We sell home-care products under our own brand and have them made under contract.
We want a robot vacuum cleaner that sweeps, vacuums and wipes in one pass, for homes with mostly hard floors and a few short-pile rugs.

1. Volume is 100,000 a year. It sells at the cheaper end of the market, so the cost of parts and assembly comes before extras.
2. It drives under furniture with 90 mm clear. The body is at most 330 mm across, and weighs at most 3 kg dry.
3. In one pass it sweeps a path of at least 270 mm and wipes one of at least 160 mm. Suction is at least 1,200 Pa with the inlet blocked.
4. It holds at least 180 ml of dust and 200 ml of water; allow 0.3 kg for both.
5. The air it blows out has passed a filter of class H13.
6. It cleans for at least one hour on a charge, at 0.25 m/s or more, and recharges within six hours.
7. It fits our present dock: 24 V DC, 0.6 A, and a 38 kHz infrared beam. The dock's two sprung contacts point up, 60 mm apart and 50 mm behind the robot's front edge, and work from 8 to 13 mm above the floor.
8. It crosses door bars 10 mm high with the wiping cloth taken off.
9. It stops at stairs, stops driving when lifted, and doesn't mark furniture.
10. The owner empties dust and fills water by hand, without tools and without turning the robot over. No water seeps out while it is parked.
11. Battery, filter, cloth and other wearing parts can be changed at home with a screwdriver at most.

# The design

I start with the loads. I allow 2.5 kg for the robot and 0.3 kg for dust and water, so 27.5 N in all. If the two drive wheels carried everything, each would see about 14 N, and I size the wheel's load path for that.

**A round body, and what goes in its middle**

A D-shaped body would put a wide inlet into corners, but it can't turn on the spot there. A round one can, if its wheels lie near the middle. I take a radius of 147.5 mm and put the axle 10 mm behind the centre, with a track of 230 mm. Brushes then have to reach the corners.

The dust could sit in a drawer at the rear. At the full 330 mm there would be room for it, but the air would need some 90 mm more duct between inlet and drawer, where hair collects, and dust and water would compete for the same side. I put the bin in a central well under a lid instead, directly behind the inlet. It lifts straight out. The water tank is a U that slides in from the rear, round the fan. Neither has to move for the other.

Height is tightest over the battery. The pack stands from 15 to 52 mm above the floor, the main board lies at 60 mm, and its tallest socket ends at about 70 mm, under a deck whose underside is at 71.6 mm. The body closes at 80 mm.

**Getting the dirt in**

A driven roller would lift more from rugs, but it needs another motor, a gearbox and bearings that wind up hair. For hard floors at this price I choose a plain inlet, 68 mm wide, and two side brushes that sweep towards it. Their axes are 85 mm from the centreline and the bristles reach 70 mm. The swept path is 2 × (85 + 70) = 310 mm, and the inner tips pass well inside the inlet's width. The bristles also reach about 36 mm beyond the rim.

Each brush has a small 12 V motor and two 9:57 gear stages, 40:1, for 150 rpm. One drive design serves both sides; the right motor's leads are crossed to reverse it.

The fan's impeller is 52 mm across and turns at 17,000 rpm, a tip speed of 46 m/s. At a pressure coefficient of 0.55 that gives 0.55 × 1.2 × 46² = 1,400 Pa. The H13 element measures 96 × 44 × 10 mm; its 36 pleats open out to about 216 cm², so the flow through the paper is slow. Soft foam closes each joint of the air path that the owner opens. The gaskets are 1.7 mm thick in a gap of 1.25 mm, so the bin still drops in by hand.

**Wheels that drop**

Rigid wheels would hang in the air whenever the belly touches a sill, and couldn't tell that the robot has been lifted. So each wheel sits on a trailing arm 50 mm long that can fall through 26 degrees, or 22 mm. The motor lies on the pivot: its mass stays off the arm's end, and its leads only twist.

A spring of about 11 N pulls on a 27.5 mm lever, which gives 11 × 27.5 / 50 = 6 N at the wheel. I estimate the lightest wheel load at 7.4 N, still to be weighed. The spring is weaker than that, so at rest the arm lies on its upper stop. Traction in steady running adds about 2 N, which may lift a lightly loaded side off it; that is to be tested. At a drop of 22 degrees a cam releases a switch, and the drive stops: after 0.3 s going forward, as a climbing wheel may drop so far too, and at once in reverse, where traction lifts the arm.

Three spur stages give 58.7:1. At 94 rpm a 65 mm wheel runs at 0.32 m/s. Steady running needs about 0.1 N m per wheel, or 3 N of push; a sill needs up to 0.4 N m. With its current limited to 0.7 A the motor gives about 0.5 N m at the wheel. In the last stage that is 500 / 16.8 = 30 N on a tooth, about 19 MPa in the 5.7 mm wide nylon wheel at module 0.7. At module 0.5, with the same tooth count, it would be 37 MPa, too close to the yield of warm, moist nylon. Nylon and acetal gears alternate, which run quietly on each other. The axle turns in two sintered bushes; the outer one carries 14 × 25.3 / 15.8 = 22 N from the robot's weight, and up to about 50 N when the wheel stalls in reverse and the tooth force adds to it.

The caster's fork has cheeks shaped as 33 degree ramps, to lift the nose over a sill.

**Water that stays in**

A wick fed by gravity is the cheapest way to wet a cloth, but it also drips on the dock. A small pump doses instead, through a check valve that opens at 3 kPa. The full tank's head is about 54 mm, or 0.5 kPa, so nothing flows while the pump stands. The tank has its own slit valve, which a probe opens as the tank slides home.

The cloth is 184 mm wide and runs between the wheels' tracks. Its plate floats on two springs of 0.8 N each, because a rigid plate would take load off the wheels.

**Noticing the world**

The front half of the rim is a bumper with 4 mm of travel; its flags cut two light beams at half travel. A TPE strip stands 1.6 mm proud as the first contact. Infrared pairs behind a dark window should slow the robot earlier. Three sensors look down. The front one is 29 mm ahead of the caster's roller, which leaves 29 / 320 = 0.09 s to stop.

**Making it**

At 100,000 a year, moulds pay for nearly everything. Housings are ABS, with walls of about 2 to 3.4 mm, ribs of mostly 1.8 mm and draft of about 0.6 to 1 degree. Gearcases are glass-filled nylon, because they hold bearings and pins in line. Foams are die cut, and the axles and caster stem are headed from wire. Motors, pump, battery, bushes, switches and filter are bought.

The chassis takes nearly everything from above: brush drives, wheel arms under their housings, fan, boards. Most leads end in keyed plugs at the main board's edge. The top shell follows, with six screws from below, then the bumper, and last the battery and the mop plate. For service, two screws free the battery, two the frame with the inlet's soft skirt, and one frees each brush; the caster and the lip behind the inlet pull out by hand.

**Check against the brief**

- Size: met. The body is 80 mm high, for 90 mm clear, and 296 mm long over the buffer strip, of 330 mm allowed.
- Mass: not shown. The limit is 3 kg, and 2.5 kg is only my allowance; the parts' masses must be added up, and the robot is to be weighed.
- Paths: met, 310 mm swept for 270 mm asked, and 184 mm wiped for 160 mm. Pick-up is to be tested.
- Suction: 1,400 Pa estimated; to be tested.
- Dust: the room ahead of the filter is about 270 ml, of which I count 200 ml as usable; to be tested.
- Water: about 230 ml estimated; to be tested by filling.
- Filter: the class is met by the element; leakage past its seal is to be tested.
- Running time: 2.6 Ah at an estimated 1.9 A is 82 minutes; to be tested. Speed is met, 0.32 m/s against 0.25 m/s.
- Charging: 2.6 / 0.55 = 4.7 hours plus the final taper; to be tested.
- Dock: met for contacts and supply. The pads are 60 mm apart, 51 mm behind the front edge and 10.6 mm above the floor, within 8 to 13 mm. Charging takes 0.55 × 16.8 = 9.2 W of the dock's 14.4 W, before losses. Homing on the 38 kHz beam is to be tested.
- Door bars: to be tested, and doubtful. The mop plate has to come off with its cloth, where the brief names the cloth alone; the buyer has yet to agree. The charging pads then clear 10 mm by only 0.6 mm, the soft flange round the inlet just touches, the brush hubs hang lower and must ride up on their sloping undersides, and a smooth wheel would need a friction of 1.04 at the edge. I rely on the tyre's 1.5 mm lugs and on the arm swinging down under traction. On that sum the lugs must get deeper, by trials on a 10 mm bar, and may run louder. A climbing wheel may also open its lift switch. It is up within 23 mm, or 0.15 s at the 0.16 m/s that I estimate at the motor's current limit, so the drive rides out 0.3 s; when the robot is lifted, the wheels turn that much longer.
- Stairs, lifting and marks: to be tested.
- Emptying and filling: met. Lid, bin catch, tank latch and fill plug all open by finger, with the robot on its wheels. Seepage is to be tested.
- Parts changed at home: met for battery, filter, cloth, brushes and the soft edges round the inlet. Bonded to the inlet or fitted from inside, those edges would mean opening the case; so the skirt is bonded to a frame screwed into a recess from below, and changed with it, and the lip is pressed into its slot from below. Missed for the tyres. They are moulded on, so a worn one means opening the case and changing a whole wheel arm. Each wheel arm must become a unit that screws in from below, which costs a connector and a larger opening in the floor, still to be worked out.
- Cost: not costed; parts, moulds and assembly must be priced before release.

Some weak spots stay open. Without a roller it cleans rugs poorly; the buyer must say whether that will do, or a driven roller has to go in. No sensor looks down at the rear, so it may only reverse a short way. The controller also keeps it to floor that it has just crossed, counted by the wheels' encoders; a lift or a loss of power sets the count to nil. Set on its dock by hand, it therefore charges but doesn't drive off, and the owner has to start it from the floor. A rear sensor would cure that, a further question for the buyer. With a full tank the caster keeps only about 2 N by my estimate, and the mop plate acts as the rear stop. The balance without the plate must be worked out, and mass moved forward if the nose lifts. A wheel that pulls very hard can drop far enough to open its lift switch, and if it does so for 0.3 s, the drive stops; the bar trials must settle the cam's angle. If the infrared misses a thin chair leg, the bumper reaches its stop some 6 ms after the beam is cut, still at nearly full speed. If that leaves marks, the strip must get thicker or the robot slower.

**Blind backwards, weak on bars, closed round its tyres**

The model below has neither the deeper lugs nor the wheel units yet; both hold up the moulds.

design.py (build123d, millimetres) builds the pieces and their assembly, and ends with product, the parts list, where each made piece names the folder of its shop programs. Its other words: bodies: what moves as one, the first standing still; joins: how the copies of a body hold; joints: a tree, each at 0 in the pose drawn; stops: copies that meet at the end of a range; couples: gears, screws, belts and cables; followers: pushed along until they touch; rolls: how it runs on the floor; springs: their two ends; cables: drawn only; order: each copy with the way it comes from, and how far; show: about six seconds of the product at work; along: threaded on before the wire is fixed; limbs: a latch, tab or flap that bends as part of its piece; yearly: how many are made in a year; spec: the ratings, loads, sizes and flows of such a product; drives: what moves each axis; tools: tool points with their payload. Part 1 of 4:

FILE: design.py
"""Robot vacuum cleaner with two side brushes, a central dust bin and a rear water tank. Its nose points to -y, its left side is +x."""
import math

from build123d import *


# Mouldings
SKIN = 3.4  # floor and deck
WELL_WALL = 3
WALL = 2.5
RIB = 1.8
THIN = 2
DRAFT = 1
STEEP = 0.6  # draft of deep walls
PIN_DRAFT = 0.55  # of core pins and ribs
FAR = 170  # beyond the body
SIDE = Plane.YZ  # sketches in y and z, heights along x
FRONT = Plane.XZ  # sketches in x and z, heights ahead of the centre

# Thread-forming screws 2.9 and 2.2: pilot, clearance hole and boss
PILOT, CLEAR, BOSS = 2.3, 3.4, 6.4
SMALL_PILOT, SMALL_CLEAR, SMALL_BOSS = 1.7, 2.6, 4.8
HEAD_ROOM, HEAD_DEEP = 4.8, 1.9  # counterbore for a 2.2 screw

# Body
BODY_R = 147.5
HEIGHT = 80
DECK_Z = 75
UNDER_DECK = DECK_Z - SKIN
DECK_R = 127.5  # in front, inside the bumper's lip
SHELL_Y = 4.5  # front end of the rear skirt
SKIRT_Z = 32  # seam of top shell and chassis
RETURN_X, WING_X = 131, 138  # inner end of its front face, and how far the deck reaches over it
RIM = [(147.1, 73, 18), (144, HEIGHT, 1.2), (141.3, HEIGHT, 1)]
BELLY_Z = 11
FLOOR_Z = BELLY_Z + SKIN
BELLY_R = 124  # where the belly begins to rise
KNEE_Z = 27  # where it meets the side
NOSE_R, NOSE_Z, NOSE_SILL = 134.5, 70, 46  # the chassis' wall behind the bumper
TOWERS = [(48, -113), (119, 62), (46, 108)]  # case screws
TOWER_Z = 58

# Lid, front panel and buttons
LID_R, LID_Z, LID_T = 135, 79, 3
UNDER_LID = LID_Z - LID_T
LID_EDGE_Z = LID_Z - 0.6
LID_RIB_R, LID_RIB_Y, LID_RIB_T = 124.3, -43, 1.4
SEAM_Y, SEAM_GAP = -60, 0.5
HINGE_X, HINGE_Y, HINGE_Z = 94.7, -72, 71
NECK_W, NECK_IN, NECK_OUT, SPOKE_T = 10.4, 16, 23.5, 4
HINGE_PIN_D, HINGE_PIN_L = 3, 18
LID_OPEN = 100
PANEL_SCREWS = [(71, -74), (27, -105)]
CUP_Z = 68.5
BUTTON_Y, BUTTON_W, BUTTON_L = -97.5, 17.6, 34.6
KEY_PITCH, KEY_TRAVEL, KEY_H, KEY_PLAY = 19, 0.25, 4.3, 0.4
BUTTON_SCREW_X = 14
BOARD_T = 1.6
BUTTON_BOARD_Z, BUTTON_BOARD_W, BUTTON_BOARD_L = 68.4, 36, 38

# Bumper
BUMPER_R, BUMPER_Y = 147.3, -5.5
BUMPER_FOOT, BUMPER_Z, REBATE_R = 22, 24, 145.5  # lower edge; the rebate in it for the lower strip
BUMPER_TRAVEL = 4
LIP_R, LIP_Z, RIM_ROOF = 132, 73, 77.4  # the ledge under the lid, and the roof of the hollow rim
BUMPER_RIB_ANGLES = (40, 84)
WINDOW_Z, WINDOW_H, WINDOW_Y, WINDOW_T = 55.2, 20, -19.5, 1.7
BUFFER_Z, BUFFER_H, BUFFER_Y, BUFFER_R, BUFFER_SEAT = 36.8, 7.6, -19, 148.9, 1.2
KEEPER_R = 135  # inner edge of the lower strip when the bumper is pushed in
KEEPER_FLAT_Y = 0.6 - REBATE_R  # a flat on its nose leaves room for the gate scar
KEEPER_SCREW_R, KEEPER_SCREW_ANGLES, KEEPER_BOSS_Z = 142, (22, 62), 31.5
PEG_X, PEG_Y, PEG_D = 137.8, -22, 4
RETURN_SPRING_X, RETURN_SPRING_Z, RETURN_SPRING_Y = 22, 30.3, (-142.3, -133.5)
RETURN_SPRING_D, RETURN_SPRING_WIRE = 5.4, 0.35
FLAG_X, FLAG_Y, FLAG_Z = 35.5, -118, (63.6, 67)  # the flags cut the beams at half travel
BUMP_SLOT, BUMP_TOWER = 6, 2.7  # a knock at one side turns the bumper, and swings its flags 1.7 sideways in these slots

# Bin well and bin
WELL_X, WELL_Y, WELL_R, WELL_Z = 63, (-24, 51), 9, 18.5
WELL_MID = sum(WELL_Y) / 2
RAMP, RAMP_X = 20, 42  # the inlet's ramp lies at 45 degrees, where y + z = RAMP
INLET_Y, INLET_W, INLET_H = -10.6, 68, 10
OUTLET_X, OUTLET_Z = 35, (48, 61)  # window to the fan duct
BIN_GAP, BIN_WALL, BIN_Z = 1.25, 2.4, 71.5
GASKET_T, BIN_SEAL_T = 1.7, 2  # soft polyurethane foam, 15 kPa at 25 %: the gaskets are squeezed by 26 %, the seal by 40 %
FILTER_SEAL_T, FILTER_SEAL_GAP = 3, 2.45
FILTER_X, FILTER_Z = 45, (31, 62)  # the bin's rear window
FRAME_W, FRAME_H = 100, 48
HEPA_W, HEPA_T, HEPA_H, HEPA_RIM = 96, 10, 44, 4.5
PLEATS, PLEAT_PITCH = 36, 2.5
MESH_T = 3
CATCH_BAY_X, CATCH_BAY_Y, CATCH_BAY_Z = 20.5, -12, 47
CATCH_X, CATCH_Z = 17.5, (68, 71.5)  # the holes that the catch enters
CATCH_Y, CATCH_T, CATCH_W, CATCH_ROOT = -19.2, 1.1, 20, 52
COVER_Z = BIN_Z + 1.2
BIN_HINGE_X, BIN_HINGE_Z, BIN_PIN_L = 66.5, 69, 28
CLIP_X, CLIP_T, CLIP_Z = -62.85, 1.2, 57
CATCH_BEND, CLIP_BEND, COVER_OPEN, FLAP_LIFT = 5, 5, 108, 60
MAGNET_AT, MAGNET_D, MAGNET_H = (-53.8, 20), 8, 3
BIN_GATE = (0, WELL_MID + 16)  # a dimple in the well takes its scar

# Water tank and mop
TANK_X, TANK_Y, TANK_R = 114, 53.2, 147.2
TANK_Z, TANK_SEAM, TANK_TOP, TANK_WALL = 13.5, 25, 67.5, 2.8
HOUSING_X, HOUSING_Y = 61, 129.5  # the tank's inside, round the fan's housing
OPENING_Z = 68
LATCH_X, LATCH_Z, LATCH_FLOOR, LATCH_TRAVEL = 19, 51, 43, 3
LATCH_TOP = TANK_TOP - THIN
LATCH_GUIDE, LATCH_HOOK_R = (132.5, 143.2), 143.4  # faces that guide the latch; back of its hook, inside the skirt
LATCH_RAMP_Y, LATCH_RAMP_W = 135, 4  # toe and width of the hook's lead-in of 22 degrees
LATCH_SPRING_Y, LATCH_SPRING_D, LATCH_SPRING_WIRE = 137, 5, 0.4
LEDGE_Y, RAIL_W, RAIL_Y, LEAD_IN = 68, 5, 92, 2  # ends of the ledges and rails under the tank, which run out in ramps
PLUG_AT, PLUG_W, PLUG_L, FILL_D = (-85.5, 84), 28, 52, 18
NAIL_W, NAIL_Y, NAIL_DEEP = 16, 65, 5  # a notch under the plug's front end, for the finger
VENT_AT, VENT_W, VENT_L, VENT_DEEP = (85.5, 65), 22, 22, 10
AIRWAY_W, AIRWAY_T, AIRWAY_LEAN = 3, 1.4, 4  # a hollow rib joins the vent to the tank's ceiling: its inside, its wall, and the draft of the vent's slot round it
AIRWAY_H = VENT_DEEP - TANK_WALL + AIRWAY_T  # over the vent's seat
WATER_X, WATER_Z = 77, 21  # outlet of the tank
VALVE_D, VALVE_FLANGE = 6, (8.4, 1)  # its hole, and the seat of its outer flange
PUMP_X, PUMP_Y, PUMP_D, PUMP_L = 73.5, -8, 12.6, 36
HOSE_D, HOSE_BORE = 5, 3
DRIP_AT = (70, 45)
MOP_Y, MOP_X, MOP_R, MOP_T = 28, 92, 125, 4  # the pad's loose pile, which the floor presses flat, is left out
MOP_HEM, MOP_TAB = 2, (100, 72, 26)  # the bound edge; reach, middle and length of the plate's pull tabs
MOP_HOOK_AT, MOP_HOOK_Z, MOP_HOOK_BEND = (53, 77), 19.4, 4
MOP_FLOAT = (-0.6, 2)  # the plate floats, so that the wheels keep their load
MOP_TOP = MOP_T + WALL
MOP_SPRING_AT, MOP_SPRING_D, MOP_SPRING_WIRE = (33, 80), 6, 0.3  # 0.8 N each
MOP_KEY_AT = (20, 108)  # off centre: the plate goes on one way round only
TAPES, TAPE_W, TAPE_L, TAPE_T = [(72, 72, 0), (-72, 72, 0), (0, 116, 90)], 16, 50, 0.5  # x, y and turn of the hook-and-loop strips

# Wheel modules (their own z runs outward along the axles, their own x from the pivot to the wheel)
ARM_X, PIVOT_Y = 84, -40
WHEEL_D, WHEEL_W, WHEEL_AT = 65, 16, 23
AXLE_Z = WHEEL_D / 2
WHEEL_STAGES = [(0.5, 12, 44), (0.5, 12, 48), (0.7, 12, 48)]  # module, teeth of pinion and wheel
GEAR_X = [sum(m * (a + b) / 2 for m, a, b in WHEEL_STAGES[:k]) for k in (1, 2, 3)]
ARM_L = GEAR_X[-1]
AXLE_Y = PIVOT_Y + ARM_L
ARM_DROP = 26
SHIFT, BACKLASH = 0.3, 0.25  # in modules; the backlash leaves room for nylon to swell
PINION_Z, FIRST_GEAR_Z, SECOND_GEAR_Z, OUTPUT_GEAR_Z = (3, 7.8), (3.4, 7.4, 12.6), (8.1, 12.1), (12.7, 18.4)  # faces of the teeth
PINION_BORE = 1.94  # pressed on a motor's knurled shaft of 2
CASE_R, CASE_H = (14.2, 20.3), 19
SLEEVE_L, TRUNNION_D = 9, 8
CASE_SCREWS = [(20, 13.2), (36.5, 15.6)]
GEAR_PIN_D, GEAR_PIN_L, GEAR_PIN_Z = 2, 18, (1, 2.5)
AXLE_D, AXLE_HEX, AXLE_Z0, AXLE_HEAD = 5, 8, 3.9, (33, 36)
AXLE_SEAT_D, AXLE_TIP_D, JOURNAL_PLAY = 4.5, 4, 0.04  # the knurled seat, 4.7 over its crests, passes through the outer bush
BUSH_D, BUSH_L, BUSH_Z = 9, 5, 19
INNER_BUSH_D, INNER_BUSH_L, INNER_BUSH_Z = 8, 4, 3.7
OUTPUT_HUB_Z = (INNER_BUSH_Z + INNER_BUSH_L + 0.15, BUSH_Z - 0.15)  # between the bushes; the inner one backs the gear while the axle is pressed in
RIM_D, TREAD_D, LUGS = 55, 62, 20
MOTOR_D, MOTOR_L, MOTOR_SCREW, MOTOR_TAB = 24.4, 30.8, 8.5, 9
ENCODER_Z, ENCODER_D, TAB_HOLE = -33.6, 25, 2.4
LUG_AT = (-3, 27.5)
ANCHOR_Y, SPRING_EYE_D = 29, 2.6
# The spring pushes the wheel down with less than its lightest load, so the arm rests on its upper stop; it still pulls at the full drop
WHEEL_SPRING_D, WHEEL_SPRING_WIRE = 8, 1
BAY_X = (83.5, 106.3, 125)  # inner faces of a wheel's bay: beside the arm, and outside the wheel
HOOD_Z = AXLE_Z + CASE_R[1]
HOOD_SCREWS = [(102.5, -63), (75.2, -18), (133, 25)]
DROP_AT, DROP_Z = (94, PIVOT_Y), AXLE_Z + 18  # the drop switch's plunger, and its seat
DROP_PLUNGER, DROP_PRESS = 3.3, 1.5  # how far the plunger stands out, and how far the arm's cam presses it
DROP_CAM = (78, 107, 127)  # angles of the cam's dwell and ramp; the switch opens at a drop of 22 degrees
HOOD_T = 2.6

# Side brush drives (their own x runs from the brush to the motor; heights are over the floor)
BRUSH_AT, BRUSH_HEADING = (85, -76), 25
BRUSH_STAGE = (0.5, 9, 57)
BRUSH_STEP = BRUSH_STAGE[0] * sum(BRUSH_STAGE[1:]) / 2
BRUSH_CASE_Z, BRUSH_CASE_R = (19, 20.8, 30.5), (17, 14)
BRUSH_PINION_Z, IDLER_Z, BRUSH_GEAR_Z = (25.3, 29.7), (25.5, 28.5), (21.3, 25.1)  # faces of the teeth
BRUSH_EARS = [(18, 20.3), (18, -20.3)]
BRUSH_SHAFT_D, BRUSH_SQUARE, BRUSH_NOSE_Z = 7, 4.8, 14.5
BRUSH_PIN_D, BRUSH_PIN_L = 1.5, 14
# Side brushes
HUB_D, HUB_Z, HUB_SEAT = 28, (4.5, 13.5), (6.6, 8.6)
BRUSH_HOLE = HUB_D + 1.4
TUFTS, TUFT_D, TUFT_ROOT, ARM_D, ARM_R, BRUSH_R = 3, 3.6, 8.5, 5.6, 21, 70
TUFT_Z, TUFT_RAKE = 7.8, 14  # at the hub's rim; raked so, the free bristles would end 6 below the floor
BRUSH_PHASE = (-3, -1)  # teeth by which the left and the right brush stand turned

# Fan and duct
FAN_Y = 87  # on its grommets it keeps 1 mm from the walls
IMPELLER_D, EYE_D, BLADES, BLADE_H = 52, 22, 9, 6
IMPELLER_Z = 30
VOLUTE_R, VOLUTE_STEP, VOLUTE_Z = 28.5, 3, (27, 29, 40.2)
SCROLL_Z, MOTOR_ROOM_R = (20, 22), 23.5  # the spiral's floor lies deeper, round the motor
FAN_OUTLET_X, FAN_OUTLET_Y = 22.5, -24  # the outlet widens from 225 to 300 mm2, and blows into the body
NECK_GAP = 0.4  # round the shroud's neck
EXHAUST_Y, EXHAUST_W, EXHAUST_L, EXHAUST_Z = 65, 84, 20, 13  # the foam over the grille in the floor
FAN_EARS = [(47.5, 6), (-47.5, 6), (47.5, -26)]  # the third keeps the duct's seal from tipping the fan
FAN_MOTOR_Z, FAN_SCREW_R, FAN_SHAFT_D = 20.5, 19, 2.5
DUCT_Y, DUCT_Z, DUCT_R = 56.6, 46, 19
DUCT_SCREW_AT = (23.5, 6)
EYE_SEAL_Z, EYE_SEAL_T = DUCT_Z - 3.6, 5

# Caster, mouth, battery, pads and switches
CASTER_Y, CASTER_TRAIL, ROLLER_D, ROLLER_W, ROLLER_PIN_L = -103.6, 6, 20, 12, 16
FORK_R, FORK_Z, STEM_D = 16, (24, 26.2, 29.2), 4
THRUST_D, THRUST_H = 6.2, 0.4  # the fork bears on this small land, and its stem is long, so that it swivels lightly
RUNNER_ANGLE, RUNNER_Z = 33, 3  # the fork's cheeks are ramps, which lift the nose over a sill
SOCKET_R, SOCKET_Z, STEM_Z = FORK_R + 0.8, 29.4, 50
STEM_HEAD, STEM_GROOVE, STEM_TOP, CLIP_D, CLIP_WIRE = (6.6, 1.3), (STEM_Z + 0.1, STEM_Z + 0.6), STEM_Z + 2.2, 3.2, 0.4
MOUTH_SCREW_AT = (41, -33)
MOUTH_Y = (-41, -15)
MOUTH_RIM_Z, MOUTH_SEAT = BELLY_Z + 1.2, FLOOR_Z + 0.8  # the mouth's lower end, on the skirt's frame, and the seat of its flange
MOUTH_EAR, MOUTH_EAR_Z = (8.2, 10), BELLY_Z + HEAD_DEEP + 1  # the frame's ears, which the mouth's screws hold
SWEEP_Y, SWEEP_L, SWEEP_T = -10.5, 76, 1.5
APRON_Z, APRON_T = (5.5, 3.5), 1  # the mouth's soft skirt ends so high in front and at the sides
PACK_L, PACK_W, PACK_Y, PACK_Z = 67, 37, -65, 15  # four 18650 cells, two by two
PACK_ROOF = 52
PACK_PLUG_X, PACK_PLUG_Y = 10, (-5, 9)  # the socket on the pack; its lead has slack to be unplugged under the robot
PACK_SCREW_X, PACK_COVER_X = 41.5, 47
PAD_AT, PAD_W, PAD_T, PAD_LEG, PAD_LEG_Y = (30, -98), 14, 0.4, (4, 7), 7.4
PAD_INSIDE = PAD_LEG_Y - PAD_T / 2
MAIN_SWITCH_AT, MAIN_SWITCH_Z = (-73.7, 0), 15  # sunk, so that a threshold can't work it
REED_AT, REED_L = (-68, MAGNET_AT[1]), 16  # it stands upright beside the bin's magnet

# Boards
MAIN_Z, MAIN_X, MAIN_Y = 60, 62, (-121, -114, -102, -48)
MAIN_SCREWS = [(28, -53), (26, -114)]
BUMP_SENSOR_Y = -116
OBSTACLE_ANGLES, OBSTACLE_Z, OBSTACLE_SCREW = (-66, 0, 66), 48, (15.8, -128.5)
PAIR_AT, PAIR_TURN, RECEIVER_Y = (8.5, -134), 15, -135
PAIR_W, PAIR_T, LENS_AT, BAFFLE_Y = 8.6, 5, (2.1, 2.6), -5.8
# Where leads are soldered, in the order of their plug's pins
OBSTACLE_PADS = [(2 * k - 4, -124.5) for k in range(5)]
CLIFF_PADS = [(7.2, 2.25 - 1.5 * k) for k in range(4)]
BUTTON_PADS = [(2 * k - 15, 14.5) for k in range(5)]
ENCODER_PAD_R, ENCODER_PAD_ANGLES = 9.5, (35, -35, 21, 7, -7, -21)
CLIFFS = [(113.8, -41.5, 90), (0, -126.6, 0), (-113.8, -41.5, 90)]  # x, y and turn
CLIFF_W, CLIFF_PEG_Y, CLIFF_PEG_D = 8.2, 1.9, 2.5  # the board, and the holes for a TCRT5000's snap pegs
CLIFF_Z, CLIFF_SCREW = 20.5, -9.2  # the lenses stand 13.5 over the floor
# Sockets on the main board, JST PH side entry, and JST VH for the pack's current: ways, middle of the pin row, turn (0 opens to the front)
POWER_SOCKETS, PH_PITCH, VH_PITCH, VH_HOLE = ("battery", "switch"), 2, 3.96, 1.7
# Pump and brushes have two ways; reed and drop switches (pins 1 and 2) and the dock (pins 2 and 3) have three: none of these leads does harm in a socket that it fits
SOCKETS = {
    "left wheel": (6, 41, -54.5, 180), "right wheel": (6, -41, -54.5, 180),
    "pump": (2, 21.3, -54.5, 180), "battery": (3, 11, -62.8, 180), "switch": (2, 0, -62.8, 180), "bin": (3, -9, -54.5, 180), "fan": (4, -19, -54.5, 180),
    "left drop": (3, 55.5, -61, 90), "left obstacle": (5, 55.5, -72, 90), "left cliff": (4, 55.5, -84, 90), "left brush": (2, 55.5, -95, 90),
    "right drop": (3, -55.5, -61, -90), "right obstacle": (5, -55.5, -72, -90), "right cliff": (4, -55.5, -84, -90), "right brush": (2, -55.5, -95, -90),
    "front obstacle": (5, -14.5, -107.5, 0), "front cliff": (4, -2.3, -107.5, 0), "dock": (3, 55.5, -52, 90), "buttons": (5, -20, -66, 0),
}


# Sketches

def rect(x0, x1, y0, y1, radius=0):
    with BuildSketch() as sketch:
        with Locations(((x0 + x1) / 2, (y0 + y1) / 2)):
            Rectangle(abs(x1 - x0), abs(y1 - y0))
        if radius:
            fillet(sketch.vertices(), radius)
    return sketch.sketch


def rects(width, length, *places, radius=0):
    return Sketch([rect(x - width / 2, x + width / 2, y - length / 2, y + length / 2, radius).face() for x, y in places or [(0, 0)]])


def discs(diameter, *places):
    with BuildSketch() as sketch:
        with Locations(*places or [(0, 0)]):
            Circle(diameter / 2)
    return sketch.sketch


def oval(width, length, *places, turn=90):
    with BuildSketch() as sketch:
        with Locations(*places or [(0, 0)]):
            SlotOverall(length, width, rotation=turn)
    return sketch.sketch


def poly(*corners):
    """Corners are (x, y), or (x, y, radius) where they are rounded."""
    points = [corner[:2] for corner in corners]
    clockwise = sum(a[0] * b[1] - b[0] * a[1] for a, b in zip(points, points[1:] + points[:1])) < 0
    with BuildSketch() as sketch:
        Polygon(*points[::-1 if clockwise else 1], align=None)
        for x, y, radius in (corner for corner in corners if len(corner) == 3):
            fillet(sketch.vertices().sort_by_distance((x, y, 0))[0], radius)
    return sketch.sketch


def symmetric(*corners):
    """A polygon from the corners of its +x half."""
    return poly(*corners, *[(-corner[0], *corner[1:]) for corner in corners[::-1]])


def link(r0, r1, length):
    """Two circles on the x axis and their tangents."""
    sine = (r0 - r1) / length
    cosine = math.sqrt(1 - sine ** 2)
    a, b = (r0 * sine, r0 * cosine), (length + r1 * sine, r1 * cosine)
    with BuildSketch() as sketch:
        with BuildLine():
            ThreePointArc(a, (-r0, 0), (a[0], -a[1]))
            Line((a[0], -a[1]), (b[0], -b[1]))
            ThreePointArc((b[0], -b[1]), (length + r1, 0), b)
            Line(b, a)
        make_face()
    return sketch.sketch


def grown(outline, amount, kind=Kind.INTERSECTION):
    with BuildSketch() as sketch:
        add(outline)
        offset(amount=amount, kind=kind)
    return sketch.sketch


def both(*places):
    return [(side * x, y) for x, y in places for side in (1, -1)]


def polar(radius, angle):
    return radius * math.cos(math.radians(angle)), radius * math.sin(math.radians(angle))


def turned_by(angle, place, origin=(0, 0)):
    point = Vector(*place).rotate(Axis.Z, angle)
    return origin[0] + point.X, origin[1] + point.Y


# Features

def prism(outline, start, end, angle=DRAFT, plane=Plane.XY):
    """The outline at height start, extruded to end; it narrows by the draft angle on the way."""
    base = plane.offset(start)
    way = base.z_dir * math.copysign(1, end - start)
    solids = []
    for face in outline.faces():
        with BuildPart() as feature:
            extrude(base * face, amount=abs(end - start), dir=way)
            if angle:
                flanks = [flank for flank in feature.faces() if abs(flank.normal_at().dot(way)) < 0.5]
                draft(flanks, Plane(base.origin, z_dir=way), angle)
        solids += feature.part.solids()
    return Part(solids)


def pad(outline, start, end, angle=DRAFT, plane=Plane.XY):
    add(prism(outline, start, end, angle, plane))


def pocket(outline, start, end, angle=DRAFT, plane=Plane.XY):
    add(prism(outline, start, end, angle, plane), mode=Mode.SUBTRACT)


def trim(outline, start, end, angle=0, plane=Plane.XY):
    add(prism(outline, start, end, angle, plane), mode=Mode.INTERSECT)


def hole(outline, start, end, plane=Plane.XY):
    pocket(outline, start, end, 0, plane)


def revolved(*corners):
    """A profile in radius and height, revolved about z."""
    with BuildPart() as feature:
        revolve(Plane.XZ.rotated((0, 0, 90)) * poly(*corners), Axis.Z)
    return feature.part


# Top shell, lid and front panel

def well(grow, floor, top):
    """The bin well's room with its inlet ramp, grown all round."""
    ramp = RAMP - grow * math.sqrt(2)
    with BuildPart() as wedge:
        pad(rect(grow - RAMP_X, RAMP_X - grow, -40, 20), 10, 60, STEEP)
        trim(poly((-40, ramp + 40), (-40, 0), (ramp, 0)), -FAR, FAR, plane=SIDE)
    lean = (DECK_Z - top) * math.tan(math.radians(STEEP))
    with BuildPart() as room:
        pad(grown(rect(-WELL_X, WELL_X, *WELL_Y, WELL_R), grow - lean), top, floor, STEEP)
        add(wedge.part, mode=Mode.SUBTRACT)
    return room.part


def tank_opening():
    return prism(rect(-TANK_X - 1, TANK_X + 1, 80, FAR), SKIRT_Z - 1, OPENING_Z, STEEP)


def deck_outline():
    """The deck's front half, inside the bumper."""
    return (discs(2 * DECK_R) & rect(-FAR, FAR, -FAR, 6)) + symmetric((126, -1), (132, 0.5), (WING_X, SHELL_Y + 0.2), (WING_X, 6))


def under_wings():
    return prism(rect(-WING_X, WING_X, -5, SHELL_Y + 0.2), UNDER_DECK, SKIRT_Z, -STEEP)


def hinge_slots():
    """Ways for the lid's arms, and the cradles of its pins."""
    return [prism(rects(NECK_W + 0.8, 60, *both((HINGE_X, HINGE_Y + NECK_OUT + 1 - 30))), DECK_Z, 66, STEEP),
            prism(rects(12, HINGE_PIN_D + 0.3, *both((HINGE_X - NECK_W / 2 - 2, HINGE_Y))), DECK_Z, HINGE_Z - HINGE_PIN_D / 2 - 0.05, STEEP)]


def make_top_shell():
    notches = [(rect(-12, 12, -38.5, -20, 2), 65), (rect(-17.5, 17.5, 47, 62, 2), 69.5),  # for fingers, front and rear
               (rect(59, 72, -4, 31, 2), 65), (rect(-70.5, -59, -2.5, 29.5, 2), CLIP_Z - 3.5)]  # for the bin's hinge and clip
    neck_side = HINGE_X - NECK_W / 2
    with BuildPart() as room:
        add(revolved((0, 20), (BODY_R - WALL - 0.1, 20), (144.3, 72.5), (142.9, 77.3), (142.3, 77.3), (139.7, UNDER_DECK), (0, UNDER_DECK)))
        trim(rect(-FAR, FAR, SHELL_Y + WALL, FAR), 20, HEIGHT, STEEP)
    with BuildPart() as shell:
        # Rear skirt, rim and deck
        add(revolved((0, SKIRT_Z), (BODY_R, SKIRT_Z), *RIM, (138.3, DECK_Z, 1), (0, DECK_Z)))
        trim(rect(-FAR, FAR, SHELL_Y - 0.3, FAR), SKIRT_Z, HEIGHT + 1, STEEP)
        add(room.part, mode=Mode.SUBTRACT)
        pocket(rect(-RETURN_X, RETURN_X, -5, 15), SKIRT_Z, UNDER_DECK, STEEP)
        add([tank_opening(), under_wings()], mode=Mode.SUBTRACT)
        pad(deck_outline(), UNDER_DECK, DECK_Z)
        # Bin well
        add(well(WELL_WALL, WELL_Z - WELL_WALL, UNDER_DECK))
        for notch, floor in notches:
            pad(grown(notch, THIN), UNDER_DECK, floor - THIN)
        add(well(0, WELL_Z, DECK_Z), mode=Mode.SUBTRACT)
        for notch, floor in notches:
            pocket(notch, DECK_Z, floor)
        pocket(rects(INLET_W, 7.8, (0, INLET_Y - 0.5), radius=3), 40, 15)
        hole(discs(7, BIN_GATE), WELL_Z - 0.6, WELL_Z)
        hole(rect(-OUTLET_X, OUTLET_X, *OUTLET_Z, 2), -45, -58, FRONT)
        hole(rects(4, CATCH_Z[1] - CATCH_Z[0], *both((CATCH_X, sum(CATCH_Z) / 2))), 20, 30, FRONT)
        # Bosses for the case screws, cups for the panel's screws, cradles for the lid's pins
        pad(discs(BOSS + 0.4, *both(*TOWERS)), UNDER_DECK, TOWER_Z, STEEP)
        pocket(discs(PILOT, *both(*TOWERS)), TOWER_Z, UNDER_DECK, PIN_DRAFT)
        pad(discs(9.2, *both(*PANEL_SCREWS)), UNDER_DECK, CUP_Z)
        pocket(discs(SMALL_BOSS + 0.4, *both(*PANEL_SCREWS)), DECK_Z, CUP_Z + THIN)
        hole(discs(SMALL_CLEAR, *both(*PANEL_SCREWS)), CUP_Z, DECK_Z)
        pad(rects(11, 7.4, *both((neck_side - 5, HINGE_Y))), UNDER_DECK, HINGE_Z - 3.6)
        pad(rects(1.5, 45, *both((85, TANK_Y + 26))), UNDER_DECK, TANK_TOP + 0.7)  # ribs over the tank
        ribs = (rects(RIB, 66, *both((24, 88))) + rects(106, RIB, (0, 70), (0, 100)) + rects(RIB, 78, *both((66, -65))) + rects(90, RIB, *both((69, -40)))
                + rects(RIB, 84, *both((77, 2))) + rects(RIB, 80, *both((101, 2))))
        pad(ribs, UNDER_DECK, UNDER_DECK - 3.5, PIN_DRAFT)
        # Slots for the lid's arms, and the opening for the button board
        add(hinge_slots(), mode=Mode.SUBTRACT)
        hole(rects(20, 20, *both((HINGE_X + 12, -80))), UNDER_DECK, DECK_Z)
        hole(rects(BUTTON_BOARD_W + 2, BUTTON_BOARD_L + 2, (0, BUTTON_Y), radius=3), UNDER_DECK, DECK_Z)
    return shell.part


def top_disc():
    """The disc that lid and front panel share."""
    return revolved((0, UNDER_LID), (LID_R - 0.03, UNDER_LID), (LID_R, LID_EDGE_Z), (LID_R - 0.1, LID_Z, 0.5), (0, LID_Z))


def lid_arm():
    """The left goose neck; its spoke meets the front panel's edge when the lid is open."""
    edge = Vector(SEAM_Y - SEAM_GAP / 2 - HINGE_Y, UNDER_LID - HINGE_Z)
    spoke = math.degrees(math.atan2(edge.Y, edge.X) - math.asin(SPOKE_T / 2 / edge.length)) - LID_OPEN
    bow = discs(2 * NECK_OUT) & poly((0, 0), polar(40, spoke), (40, -40), (40, 0))
    root = poly((12, 0), (NECK_OUT, 0), (NECK_OUT + 0.3, LID_EDGE_Z - HINGE_Z - 0.6), (NECK_IN - 1.5, LID_EDGE_Z - HINGE_Z - 0.6))
    arm = Rot(Z=spoke) * rect(0, NECK_OUT + 1, -SPOKE_T / 2, SPOKE_T / 2) & discs(2 * NECK_OUT)
    at_pivot = Pos(HINGE_Y, HINGE_Z)
    with BuildPart() as grooves:
        pad(rects(2.6, 40, (HINGE_X - 2.1, HINGE_Y + 22), (HINGE_X + 2.1, HINGE_Y + 22)), 45, UNDER_LID - 0.2, STEEP)
        hole(at_pivot * (discs(2 * NECK_IN + 2 * WALL) + rect(0, NECK_IN + WALL, 0, 10)), 0, FAR, SIDE)
    with BuildPart() as neck:
        pad(at_pivot * (bow + root + arm), HINGE_X - 6, HINGE_X + 6, 0, SIDE)
        pocket(at_pivot * (discs(2 * NECK_IN + 0.2) - arm - discs(7)), HINGE_X + 6, HINGE_X - 6, STEEP, SIDE)
        pad(at_pivot * discs(7.2), HINGE_X - 6, HINGE_X + 6, STEEP, SIDE)
        trim(rects(NECK_W, 80, (HINGE_X, HINGE_Y)), LID_Z, 45, STEEP)
        add(grooves.part, mode=Mode.SUBTRACT)
        hole(at_pivot * discs(HINGE_PIN_D - 0.05), 0, FAR, SIDE)
    return neck.part


def make_lid():
    seam = SEAM_Y + SEAM_GAP / 2
    field = (discs(2 * LID_RIB_R) & rect(-FAR, FAR, LID_RIB_Y, FAR)) - oval(28, 80, (0, 144))
    lift = Plane((0, LID_R, HEIGHT - 40), x_dir=(1, 0, 0), z_dir=(0, 1, 0.08))
    with BuildPart() as lid:
        add(top_disc())
        with BuildPart() as bulge:  # the edge rises over the finger's recess
            pad(discs(80), -20, 5, 0, lift)
            trim(discs(2 * LID_R - 1.4), LID_Z - 0.5, HEIGHT + 1)
        hole(discs(76.2), -25, 10, lift)
        trim(poly((seam + 1.4, UNDER_LID), (FAR, UNDER_LID), (FAR, HEIGHT + 1), (seam, HEIGHT + 1), (seam, LID_EDGE_Z)), -FAR, FAR, plane=SIDE)
        pad(field - grown(field, -LID_RIB_T), UNDER_LID, DECK_Z, 0)
        arm = lid_arm()
        add([arm, arm.mirror(Plane.YZ)])
    return lid.part


def make_front_panel():
    seam = SEAM_Y - SEAM_GAP / 2
    neck_side = HINGE_X - NECK_W / 2
    with BuildPart() as panel:
        add(top_disc())
        trim(rect(-FAR, FAR, -FAR, seam), UNDER_LID, LID_Z)
        rim = (discs(2 * LID_RIB_R) - discs(2 * (LID_RIB_R - LID_RIB_T))) & rect(-FAR, FAR, -FAR, HINGE_Y - 6)
        pad(rim + rects(2 * neck_side - 6, LID_RIB_T, (0, seam - 2)), UNDER_LID, DECK_Z, 0)
        pad(rects(6, 2, *both((neck_side - 4.2, HINGE_Y))), UNDER_LID, HINGE_Z + HINGE_PIN_D / 2 + 0.1)  # keep the lid's pins down
        for places, foot in ((both(*PANEL_SCREWS), CUP_Z + THIN), (both((BUTTON_SCREW_X, BUTTON_Y)), BUTTON_BOARD_Z + BOARD_T)):
            pad(discs(SMALL_BOSS, *places), UNDER_LID, foot)
            hole(discs(SMALL_PILOT, *places), foot, UNDER_LID + 0.4)
        hole(oval(BUTTON_W + 0.5, BUTTON_L + 0.5, (0, BUTTON_Y)), UNDER_LID, LID_Z)
    return panel.part


def make_button_cap():
    """It rests on the two keys, with play under the panel; either end presses its own."""
    flange = UNDER_LID - KEY_PLAY
    foot = flange - 1.2
    with BuildPart() as cap:
        pad(oval(BUTTON_W + 2.6, BUTTON_L + 2.6), foot, flange, 0)
        pad(oval(BUTTON_W, BUTTON_L), flange, LID_Z + 0.1)
        fillet(cap.edges().group_by(Axis.Z)[-1], 0.4)
        pocket(oval(BUTTON_W - 3, BUTTON_L - 3), foot, LID_Z - 1.6)
        pad(discs(3, (0, KEY_PITCH / 2), (0, -KEY_PITCH / 2)), LID_Z - 1.6, BUTTON_BOARD_Z + BOARD_T + KEY_H)
    return cap.part


# Bumper

def band(z, height, end_y, inner, outer, bevel=0):
    """A strip round the nose, with round ends."""
    wide, narrow = (height / 2 - 0.05, height / 2 - bevel) if bevel else (height, height)
    with BuildPart() as strip:
        add(revolved((inner, z - wide), (outer, z - narrow), (outer, z + narrow), (inner, z + wide)))
        trim(oval(height, 200, (end_y - 100, z), turn=0), -FAR, FAR, plane=SIDE)
    return strip.part


def keeper_screws():
    return both(*[polar(KEEPER_SCREW_R, angle - 90) for angle in KEEPER_SCREW_ANGLES])


def keeper_outline(radius):
    return (discs(2 * radius) & rect(-FAR, FAR, -FAR, BUMPER_Y)) - discs(2 * KEEPER_R, (0, -BUMPER_TRAVEL))


def sensor_openings():
    """Behind the window, between the posts that carry the ribs."""
    posts = both((FLAG_X, 0), (polar(BUMPER_R - 4, 90 - BUMPER_RIB_ANGLES[0])[0], 0))
    return ((discs(2 * BUMPER_R) - discs(2 * BUMPER_R - 7)) & rect(-FAR, FAR, -FAR, -30)) - rects(10, 2 * FAR, *posts)


def bumper_bosses():
    """Plan of the screw bosses and the spring seats on the bumper's wall."""
    bosses = Sketch([oval(SMALL_BOSS, 20, (x, y + SMALL_BOSS / 2 - 10)).face() for x, y in keeper_screws()])
    return bosses, rects(SMALL_BOSS, 10, *both((RETURN_SPRING_X, RETURN_SPRING_Y[0] - 2.5)))


def make_bumper():
    inner = BUMPER_R - WALL
    seats = both((RETURN_SPRING_X, RETURN_SPRING_Z))
    bosses, seat_plan = bumper_bosses()
    with BuildPart() as fittings:
        # Ribs, whose feet ride on the chassis' flange
        ribs = Sketch([(Rot(Z=side * angle) * rect(-1.15, 1.15, -FAR, -120)).face() for angle in BUMPER_RIB_ANGLES for side in (1, -1)])
        pad(ribs + rects(2.3, 40, *both((FLAG_X, -140))), RIM_ROOF, KNEE_Z + 0.2, PIN_DRAFT)
        pocket(discs(2 * KEEPER_R, (0, -BUMPER_TRAVEL)), KNEE_Z, HEIGHT, PIN_DRAFT)
        # Bosses for the lower strip and seats of the return springs, with bridges in the rim above them
        pad(bosses, KEEPER_BOSS_Z, BUMPER_Z, PIN_DRAFT)
        pad(bosses + seat_plan, LIP_Z, RIM_ROOF, 0)
        pad(oval(SMALL_BOSS - 0.2, RETURN_SPRING_D + 0.8, *seats), BUMPER_R, -RETURN_SPRING_Y[0], DRAFT, FRONT)
        pad(discs(RETURN_SPRING_D - 1, *seats), -RETURN_SPRING_Y[0], -RETURN_SPRING_Y[0] - 2.5, DRAFT, FRONT)
        # Flags for the bump sensors
        pad(rects(1.8, 24, *both((FLAG_X, FLAG_Y - 12))), FLAG_Z[1], FLAG_Z[0])
        pad(rects(1.9, 14, *both((FLAG_X, -133.8))), LIP_Z + 1, FLAG_Z[1], PIN_DRAFT)
        add(revolved((0, BUMPER_Z), (inner + 0.5, BUMPER_Z), (inner + 0.5, 74), (143, 78.6), (141.9, 78.6), (140, 75), (LIP_R + 1, 74), (0, 74)), mode=Mode.INTERSECT)
    with BuildPart() as bumper:
        add(revolved((inner, BUMPER_Z), (REBATE_R, BUMPER_Z), (REBATE_R, BUMPER_FOOT), (BUMPER_R - 0.4, BUMPER_FOOT), (BUMPER_R, 30),
                     (BUMPER_R, *RIM[0][1:]), *RIM[1:], (139.3, 76, 1), (LIP_R, 74.8),
                     (LIP_R, LIP_Z), (140.4, LIP_Z), (142.2, RIM_ROOF), (142.8, RIM_ROOF), (inner - 0.5, LIP_Z)))
        trim(rect(-FAR, FAR, -FAR, BUMPER_Y + 0.3), BUMPER_FOOT, HEIGHT + 1, STEEP)
        add(band(WINDOW_Z, WINDOW_H + 0.2, WINDOW_Y + 0.1, BUMPER_R - WINDOW_T, FAR), mode=Mode.SUBTRACT)
        add(band(BUFFER_Z, BUFFER_H + 0.1, BUFFER_Y + 0.05, BUMPER_R - BUFFER_SEAT, FAR), mode=Mode.SUBTRACT)
        hole(sensor_openings(), WINDOW_Z - 8, WINDOW_Z + 8)
        hole(rect(-0.2, 0.2, -FAR, 0.15 - BUMPER_R), BUMPER_FOOT + 4, BUFFER_Z)  # fine seam on the nose
        add(fittings.part)
        pocket(discs(SMALL_PILOT, *keeper_screws()), BUMPER_Z, BUMPER_Z + 6.3, PIN_DRAFT)
    return bumper.part


def make_window():
    with BuildPart() as window:
        add(band(WINDOW_Z, WINDOW_H, WINDOW_Y, BUMPER_R - WINDOW_T, BUMPER_R, bevel=0.2))
        land = (discs(2 * BUMPER_R) - discs(2 * (BUMPER_R - WINDOW_T))) & rect(-7, 7, -FAR, 0)
        pad(land, WINDOW_Z, WINDOW_Z + WINDOW_H / 2 - 0.05, 0)  # where the gate is cut off
    return window.part


def make_buffer_strip():
    with BuildPart() as strip:
        add(band(BUFFER_Z, BUFFER_H, BUFFER_Y, BUMPER_R - BUFFER_SEAT, BUFFER_R))
    return strip.part


def make_bumper_strip():
    """Screwed under the bumper, it grips the chassis' flange; its pegs bound the travel."""
    with BuildPart() as strip:
        pad(keeper_outline(REBATE_R - 0.1) & rect(-FAR, FAR, KEEPER_FLAT_Y, 0), BUMPER_Z, BUMPER_FOOT)
        pad(discs(PEG_D, *both((PEG_X, PEG_Y))), BUMPER_Z, KNEE_Z - 0.1, 0)
        hole(discs(SMALL_CLEAR, *keeper_screws()), BUMPER_FOOT, BUMPER_Z)
        hole(discs(HEAD_ROOM, *keeper_screws()), BUMPER_FOOT, BUMPER_Z - 1.2)
    return strip.part


# Chassis

def tank_outline(radius=TANK_R):
    arms = symmetric((HOUSING_X - 0.5, HOUSING_Y, 32), (69, TANK_Y, 3), (103.3, TANK_Y, 3), (105, 85, 3), (TANK_X, 92), (TANK_X, FAR))
    return arms & discs(2 * radius)


def tank_bay():
    return prism(tank_outline(FAR + 40), 0, HEIGHT, -STEEP)


def wheel_bay_outline(side):
    inner, middle, outer = BAY_X
    front = PIVOT_Y - CASE_R[0] - 1.2
    corners = [(inner, front), (middle, front), (middle, AXLE_Y - 39), (outer, AXLE_Y - 39), (outer, AXLE_Y + 35), (middle - 0.8, AXLE_Y + 35), (middle - 0.8, AXLE_Y + 23), (inner, AXLE_Y + 23)]
    return poly(*[(side * x, y) for x, y in corners])


def wheel_bay(side):
    """The floor stays under the arm's nose, and is its lower stop."""
    slope = math.radians(ARM_DROP) + math.asin((CASE_R[1] - CASE_R[0]) / ARM_L)
    stop = PIVOT_Y + ((AXLE_Z - FLOOR_Z) * math.cos(slope) - CASE_R[0]) / math.sin(slope)
    with BuildPart() as bay:
        pad(wheel_bay_outline(side), AXLE_Z, 0, STEEP)
        hole(rect(-FAR, FAR, -FAR, stop), 0, FLOOR_Z)
    return bay.part


def hood_feet(width):
    """From the housing's screws to the wall of the bay."""
    step = 3.6 - width / 4
    return Sketch([oval(width, width + 2 * step, (x + step * dx, y + step * dy), turn=90 * dy).face() for (x, y), (dx, dy) in zip(HOOD_SCREWS, ((0, 1), (1, 0), (-1, 0)))])


def brush_screws():
    return [turned_by(heading, ear, (side * BRUSH_AT[0], BRUSH_AT[1])) for side, heading in ((1, 180 + BRUSH_HEADING), (-1, -BRUSH_HEADING)) for ear in BRUSH_EARS]


def obstacle_screws():
    return [turned_by(angle, place) for angle in OBSTACLE_ANGLES for place in both(OBSTACLE_SCREW)]


def floor_ribs():
    across = rects(44, RIB, *both((60, -56))) + rects(84, RIB, *both((58, -108))) + rects(12, RIB, *both((58, MOP_HOOK_AT[1]))) + rects(124, RIB, (0, 118))
    along = rects(RIB, 86, *both((52, -72), (63, -71))) + rects(RIB, 30, *both((30, 112))) + rects(RIB, 66, *both((56, 89)))
    return (across + along) & discs(2 * BELLY_R)


def wing_ribs():
    return (rects(18, RIB, *both((136, 12), (134, 38))) + rects(28, RIB, *both((118, 54), (116, 74)))) & discs(2 * BODY_R - 4)


FAN_MOUNTS = [(x, FAN_Y + y) for x, y in FAN_EARS]

def tank_ledges():
    """Ledges under the tank's arms and its back, and rails along the fan's housing; each rises in a ramp."""
    def ramped(outline, end, run):
        with BuildPart() as ledge:
            pad(outline, BELLY_Z, TANK_Z, 0)
            trim(poly((0, BELLY_Z), (end + run, BELLY_Z), (end + run, TANK_Z - LEAD_IN), (end, TANK_Z), (0, TANK_Z)), -FAR, FAR, plane=SIDE)
        return ledge.part

    front = TANK_Y - 1
    rail = [(67.5, front), (69 + RAIL_W, front), (63 + RAIL_W, RAIL_Y + 8), (61.5, RAIL_Y + 8)]
    return [ramped(rect(-16, 16, HOUSING_Y - 1.5, HOUSING_Y + 6, 1), HOUSING_Y + 2, 4),
            *[ramped(rect(side * 68, side * 104.5, front, LEDGE_Y + 6), LEDGE_Y, 6) for side in (1, -1)],
            *[ramped(poly(*[(side * x, y) for x, y in rail]), RAIL_Y, 8) for side in (1, -1)]]


def make_chassis():
    root = BELLY_Z + 1
    rise = (KNEE_Z - BELLY_Z) / (BODY_R - BELLY_R)
    housing = rect(-HOUSING_X - 5, HOUSING_X + 5, 60, FAR)
    belly = revolved((BELLY_R, BELLY_Z), (BELLY_R, 0), (FAR, 0), (FAR, KNEE_Z), (BODY_R, KNEE_Z)) - prism(housing, 0, HEIGHT, 0)
    pack_bay = rects(PACK_L + 2.5, PACK_W + 2, (0, PACK_Y), radius=2)
    cliff_windows = Sketch([(Pos(x, y) * Rot(Z=turn) * rects(11.6, 7)).face() for x, y, turn in CLIFFS])
    tall_posts = [(obstacle_screws(), OBSTACLE_Z), (both(MAIN_SCREWS[1]), MAIN_Z)]
    short_posts = [(both(*HOOD_SCREWS), AXLE_Z, BOSS, PILOT, 10), (FAN_MOUNTS, VOLUTE_Z[0] - 2, BOSS, PILOT, 10),
                   (brush_screws(), BRUSH_CASE_Z[2] - THIN, SMALL_BOSS, SMALL_PILOT, 6.2),
                   ([turned_by(turn, (CLIFF_SCREW, 0), (x, y)) for x, y, turn in CLIFFS], CLIFF_Z, SMALL_BOSS + 1, SMALL_PILOT, 5.5)]
    with BuildPart() as room:
        add(revolved((0, FLOOR_Z), (BELLY_R + 0.3, FLOOR_Z), (BODY_R - WALL, FLOOR_Z + rise * (BODY_R - WALL - BELLY_R - 0.3)), (BODY_R - WALL + 0.5, NOSE_Z + 1), (0, NOSE_Z + 1)))
        trim(discs(2 * (NOSE_R - WELL_WALL - 0.2)) + rect(-FAR, FAR, SHELL_Y + WALL, FAR), FLOOR_Z, NOSE_Z + 1, -STEEP)
        pad(housing, FLOOR_Z, NOSE_Z, 0)
    with BuildPart() as bay_wall:
        pad(grown(tank_outline(FAR + 40), SKIN + 0.2, Kind.ARC), root, UNDER_DECK - 0.2, STEEP)
        trim(discs(2 * (BODY_R - WALL - 0.4)), root, HEIGHT, STEEP)
    with BuildPart() as chassis:
        # Tub: rear wings, the wall behind the bumper and its flange
        add(revolved((0, BELLY_Z), (BODY_R - 0.2, BELLY_Z), (BODY_R, KNEE_Z), (BODY_R - 0.1, SKIRT_Z), (0, SKIRT_Z)))
        trim(rect(-FAR, FAR, SHELL_Y - 0.3, FAR), SKIRT_Z, BELLY_Z, STEEP)
        nose = discs(2 * NOSE_R) & rect(-FAR, FAR, -FAR, SHELL_Y + 1)
        pad(nose, KNEE_Z, BELLY_Z, STEEP)
        pad(nose & rect(-FAR, FAR, -FAR, SHELL_Y - 0.7), KNEE_Z, NOSE_Z, STEEP)
        add(belly, mode=Mode.SUBTRACT)
        flange = (discs(2 * (BUMPER_R - WALL - 0.6), (0, BUMPER_TRAVEL)) & rect(-FAR, FAR, -FAR, -9)) - oval(9, 20, *[(x, y - 3) for x, y in keeper_screws()])
        pad(flange, KNEE_Z, BUMPER_Z + 0.3, 0)
        hole(oval(PEG_D + 0.5, PEG_D + BUMPER_TRAVEL, *both((PEG_X, PEG_Y + BUMPER_TRAVEL / 2))), BUMPER_Z, KNEE_Z)
        pad(rects(RETURN_SPRING_D + 4, 6, *both((RETURN_SPRING_X, RETURN_SPRING_Y[1]))), KNEE_Z, RETURN_SPRING_Z + 3.5)
        pocket(rects(RETURN_SPRING_D + 0.8, 6, *both((RETURN_SPRING_X, RETURN_SPRING_Y[1] - 3))), RETURN_SPRING_Z + 3.5, KNEE_Z)
        add(room.part, mode=Mode.SUBTRACT)
        # Notches for the obstacle sensors and the bumper's flags
        pocket(Sketch([(Rot(Z=angle) * rect(-21.5, 21.5, -FAR, -120)).face() for angle in OBSTACLE_ANGLES]), NOSE_Z, NOSE_SILL)
        pocket(rects(14, 20, *both((FLAG_X, -130))), NOSE_Z, MAIN_Z - 2)
        pad(floor_ribs(), FLOOR_Z - 1, FLOOR_Z + 4.5, PIN_DRAFT)
        pad(wing_ribs(), FLOOR_Z - 1, SKIRT_Z - 2, PIN_DRAFT)
        # Walls of the tank's bay, the wheels' bays, the battery's bay, the caster's socket and the cliff sensors' shafts
        add(bay_wall.part)
        for side in (1, -1):
            pad(grown(wheel_bay_outline(side), WALL + 0.2), root, AXLE_Z, STEEP)
        pad(grown(pack_bay, WALL), root, PACK_ROOF + WALL, STEEP)
        pad(rects(2 * PACK_COVER_X + 4.6, 20, (0, PACK_Y), radius=4), root, FLOOR_Z + 4)
        pad(discs(2 * SOCKET_R + 4.6, (0, CASTER_Y)) & rect(-FAR, FAR, CLIFFS[1][1] + CLIFF_W / 2 + 0.2, 0), root, SOCKET_Z + WALL)
        pad(discs(STEM_D + 4.4, (0, CASTER_Y)), SOCKET_Z, STEM_Z)
        for window in cliff_windows.faces():
            pad(grown(window, 1.6), root, CLIFF_Z)
        # Towers and posts
        pad(discs(12.2, *both(*TOWERS)), root, TOWER_Z + 1.5, STEEP)
        for places, top in tall_posts:
            pad(discs(7.6, *places), root, top, STEEP)
        for places, top, boss, pilot, deep in short_posts:
            pad(discs(boss + 0.4, *places), root, top, STEEP)
        webs = prism(hood_feet(RIB), root, AXLE_Z - 1, PIN_DRAFT)
        add([webs, webs.mirror(Plane.YZ)])
        pad(discs(SMALL_BOSS + 0.4, *both(MAIN_SCREWS[0])), PACK_ROOF + 1, MAIN_Z)
        pad(discs(SMALL_BOSS + 0.4, *both((PACK_SCREW_X, PACK_Y))), FLOOR_Z + 3, FLOOR_Z + 9)
        pad(rects(7, 12.4, *both(MOP_HOOK_AT)), FLOOR_Z - 1, MOP_HOOK_Z)
        pad(rects(15, 20.5, MAIN_SWITCH_AT), FLOOR_Z - 1, MAIN_SWITCH_Z + 1.2)
        pad(rects(11, 11.2, *both(MOUTH_SCREW_AT)), FLOOR_Z - 1, MOUTH_SEAT)  # over the ears of the skirt's frame
        # Cradles of the pump and of the bin's reed switch
        pad(rects(PUMP_D + 3, 2, (PUMP_X, PUMP_Y + 8), (PUMP_X, PUMP_Y + 27)), root, WATER_Z + 2.5)
        hole(discs(PUMP_D + 0.08, (PUMP_X, WATER_Z)) + rects(PUMP_D + 0.08, 10, (PUMP_X, WATER_Z + 5)), -PUMP_Y - 30, -PUMP_Y, FRONT)
        pad(rects(4, 1.5, (REED_AT[0], REED_AT[1] - 2.3), (REED_AT[0], REED_AT[1] + 2.3)), FLOOR_Z, FLOOR_Z + 3, 0)
        add(belly - prism(discs(2 * BODY_R + 1) & rect(-FAR, FAR, -FAR, 0), BUMPER_Z, HEIGHT, 0), mode=Mode.SUBTRACT)
        # The bays themselves; ledges carry the tank
        add([tank_bay(), wheel_bay(1), wheel_bay(-1)], mode=Mode.SUBTRACT)
        add(tank_ledges())
        pocket(symmetric((26, HOUSING_Y - 8), (40, HOUSING_Y + 2)), UNDER_DECK, LATCH_TOP - 0.3)
        hole(discs(HOSE_D, (WATER_X, WATER_Z)), -TANK_Y - 1, -TANK_Y + 4, FRONT)
        for side in (1, -1):
            hole(discs(2 * CASE_R[0] + 0.3, (PIVOT_Y, AXLE_Z)), side * (BAY_X[0] - 4), side * (BAY_X[0] + 1), SIDE)
            hole(discs(TRUNNION_D + 0.2, (PIVOT_Y, AXLE_Z)), side * (BAY_X[1] - 1), side * (BAY_X[1] + 3.5), SIDE)
        pocket(pack_bay, BELLY_Z, PACK_ROOF, STEEP)
        pocket(rects(2 * PACK_COVER_X + 0.6, 16, (0, PACK_Y), radius=2), BELLY_Z, FLOOR_Z + 2)
        hole(rects(14, 30, (PACK_PLUG_X, PACK_Y + 1), radius=2), PACK_ROOF, PACK_ROOF + WALL)
        pocket(discs(2 * SOCKET_R, (0, CASTER_Y)), BELLY_Z, SOCKET_Z)
        pocket(discs(STEM_D + 1.1, (0, CASTER_Y)), SOCKET_Z, SOCKET_Z + 1.2, 25)  # lead-in for the stem's ring
        pocket(discs(STEM_D + 0.5, (0, CASTER_Y)), SOCKET_Z, STEM_Z, PIN_DRAFT)
        pocket(discs(STEM_D + 0.6, (0, CASTER_Y)), STEM_Z, STEM_Z - 1, 30)  # closes the ring as the caster is pulled out
        pocket(cliff_windows, BELLY_Z, CLIFF_Z)
        # Screw holes
        pocket(discs(8, *both(*TOWERS)), BELLY_Z, TOWER_Z - WALL, STEEP)
        hole(discs(BOSS + 0.9, *both(*TOWERS)), TOWER_Z, TOWER_Z + 1.5)
        hole(discs(CLEAR, *both(*TOWERS)), TOWER_Z - WALL, TOWER_Z)
        for places, top in tall_posts:
            pocket(discs(4.2, *places), BELLY_Z, top - 8, STEEP)
            hole(discs(SMALL_PILOT, *places), top, top - 6.5)
        for places, top, boss, pilot, deep in short_posts:
            pocket(discs(pilot, *places), top, top - deep, PIN_DRAFT)
        pocket(discs(3.4, *both(*HOOD_SCREWS[:2])), BELLY_Z, AXLE_Z - 12)  # cores the posts of the wheel housings
        hole(discs(SMALL_PILOT, *both(MAIN_SCREWS[0])), MAIN_Z, MAIN_Z - 6.5)
        hole(discs(SMALL_PILOT, *both((PACK_SCREW_X, PACK_Y))), FLOOR_Z + 2, FLOOR_Z + 7.7)
        pocket(rects(MOUTH_EAR[0] + 0.6, MOUTH_EAR[1] + 0.6, *both(MOUTH_SCREW_AT)), BELLY_Z, MOUTH_EAR_Z)
        # Openings in the floor
        pocket(rects(EXHAUST_W + 0.6, EXHAUST_L + 0.6, (0, EXHAUST_Y), radius=1), FLOOR_Z, EXHAUST_Z)
        grille = rects(3, EXHAUST_L - 3, *both(*[(2.5 + 5 * k, EXHAUST_Y) for k in range(8)]), radius=1)
        pad_slots = rects(PAD_LEG[0] + 0.3, 1.2, *[(x, y + way * PAD_LEG_Y) for x, y in both(PAD_AT) for way in (1, -1)])
        hole(rect(-INLET_W / 2 - 2.8, INLET_W / 2 + 2.8, *MOUTH_Y) + discs(SMALL_CLEAR, *both(MOUTH_SCREW_AT)), BELLY_Z, MOUTH_SEAT)
        hole(grille + pad_slots + rects(SWEEP_L + 0.4, SWEEP_T - 0.1, (0, SWEEP_Y)) + discs(HOSE_D + 0.2, DRIP_AT) + rects(4, 9, MOP_KEY_AT, radius=1), BELLY_Z, FLOOR_Z)
        pocket(rects(3.36, 8.56, *both(MOP_HOOK_AT)), BELLY_Z, MOP_HOOK_Z, PIN_DRAFT)
        hole(discs(BRUSH_HOLE, *both(BRUSH_AT)), BELLY_Z, BRUSH_CASE_Z[0])
        pocket(rects(11.6, 16.6, MAIN_SWITCH_AT), BELLY_Z, MAIN_SWITCH_Z)
        hole(rects(8.5, 13.7, MAIN_SWITCH_AT), MAIN_SWITCH_Z, MAIN_SWITCH_Z + 1.2)
    return chassis.part


def make_battery_cover():
    with BuildPart() as cover:
        pad(rects(PACK_L + 1.9, PACK_W + 1.4, radius=2), BELLY_Z, BELLY_Z + THIN, 0)
        pad(rects(2.6, 15, *both((PACK_L / 2 + 1.8, 0))), BELLY_Z, FLOOR_Z + THIN)
        tongue = PACK_COVER_X - PACK_L / 2 - 2
        pad(rect(-PACK_COVER_X, PACK_COVER_X, -7.3, 7.3, 2) - rects(2 * (PACK_COVER_X - tongue), 20), FLOOR_Z, FLOOR_Z + THIN, 0)
        hole(discs(SMALL_CLEAR, *both((PACK_SCREW_X, 0))), FLOOR_Z, FLOOR_Z + THIN)
    return cover.part


def flat(outline, thickness):
    with BuildPart() as sheet:
        extrude(outline, amount=thickness, dir=(0, 0, 1))
    return sheet.part


def make_battery_foam():
    return flat(rects(PACK_L - 7, PACK_W - 5, radius=3), 3)


def make_charging_pad():
    with BuildPart() as contact:
        pad(rects(PAD_W, 2 * PAD_INSIDE - 2.5, radius=1.5), 0, PAD_T, 0)
        legs = symmetric((PAD_INSIDE + PAD_T, 0, 2 * PAD_T), (PAD_INSIDE + PAD_T, PAD_LEG[1])) - symmetric((PAD_INSIDE, PAD_T, PAD_T), (PAD_INSIDE, PAD_LEG[1] + 1))
        pad(legs, -PAD_LEG[0] / 2, PAD_LEG[0] / 2, 0, SIDE)
    return contact.part


# Suction mouth

def ramp_plane(lift=0):
    """On the well's ramp, or so far off it, at the middle of the inlet."""
    return Plane((0, INLET_Y, RAMP - INLET_Y), x_dir=(1, 0, 0), z_dir=(0, 1, 1)).offset(lift)


MOUTH_END = -WELL_WALL - 2  # the throat ends so far under the ramp


def throat_corners(grow=0):
    """Rear and front edge of the throat's upper end, in y and z."""
    corners = [ramp_plane(MOUTH_END).from_local_coords((0, way * (INLET_H / 2 + grow))) for way in (1, -1)]
    return [(corner.Y, corner.Z) for corner in corners]


def make_mouth():
    half, toe, heel = INLET_W / 2 + WALL, MOUTH_Y[0] + 0.3, MOUTH_Y[1] - 0.3
    (rear_y, rear_z), (front_y, front_z) = throat_corners()
    with BuildPart() as throat:
        pad(poly((front_y - front_z + BELLY_Z, BELLY_Z), (front_y + 0.3, BELLY_Z), (front_y + 0.2, front_y + 0.2 + rear_z - rear_y),
                 (rear_y + 1, rear_z + 1), (front_y + 1, front_z + 1)), -FAR, FAR, 0, SIDE)
        trim(rect(-INLET_W / 2, INLET_W / 2, -60, 0), BELLY_Z, 40, STEEP)
    (rear_y, rear_z), (front_y, front_z) = throat_corners(WALL)
    with BuildPart() as mouth:
        pad(poly((toe + 0.1, MOUTH_RIM_Z), (heel - 0.1, MOUTH_RIM_Z), (heel, heel + rear_z - rear_y), (rear_y, rear_z), (front_y, front_z),
                 (MOUTH_SEAT + front_y - front_z, MOUTH_SEAT), (toe, MOUTH_SEAT)), -FAR, FAR, 0, SIDE)
        trim(rect(-half, half, -60, 0), BELLY_Z, 40, STEEP)
        pad(rect(-MOUTH_SCREW_AT[0] - 3, MOUTH_SCREW_AT[0] + 3, MOUTH_Y[0] - 1.6, MOUTH_SCREW_AT[1] + 5, 2), MOUTH_SEAT, MOUTH_SEAT + THIN, 0)
        pad(discs(SMALL_BOSS + 0.4, *both(MOUTH_SCREW_AT)), MOUTH_SEAT, MOUTH_SEAT + 7)
        hole(discs(SMALL_PILOT, *both(MOUTH_SCREW_AT)), MOUTH_SEAT, MOUTH_SEAT + 7)
        add(throat.part, mode=Mode.SUBTRACT)
    return mouth.part
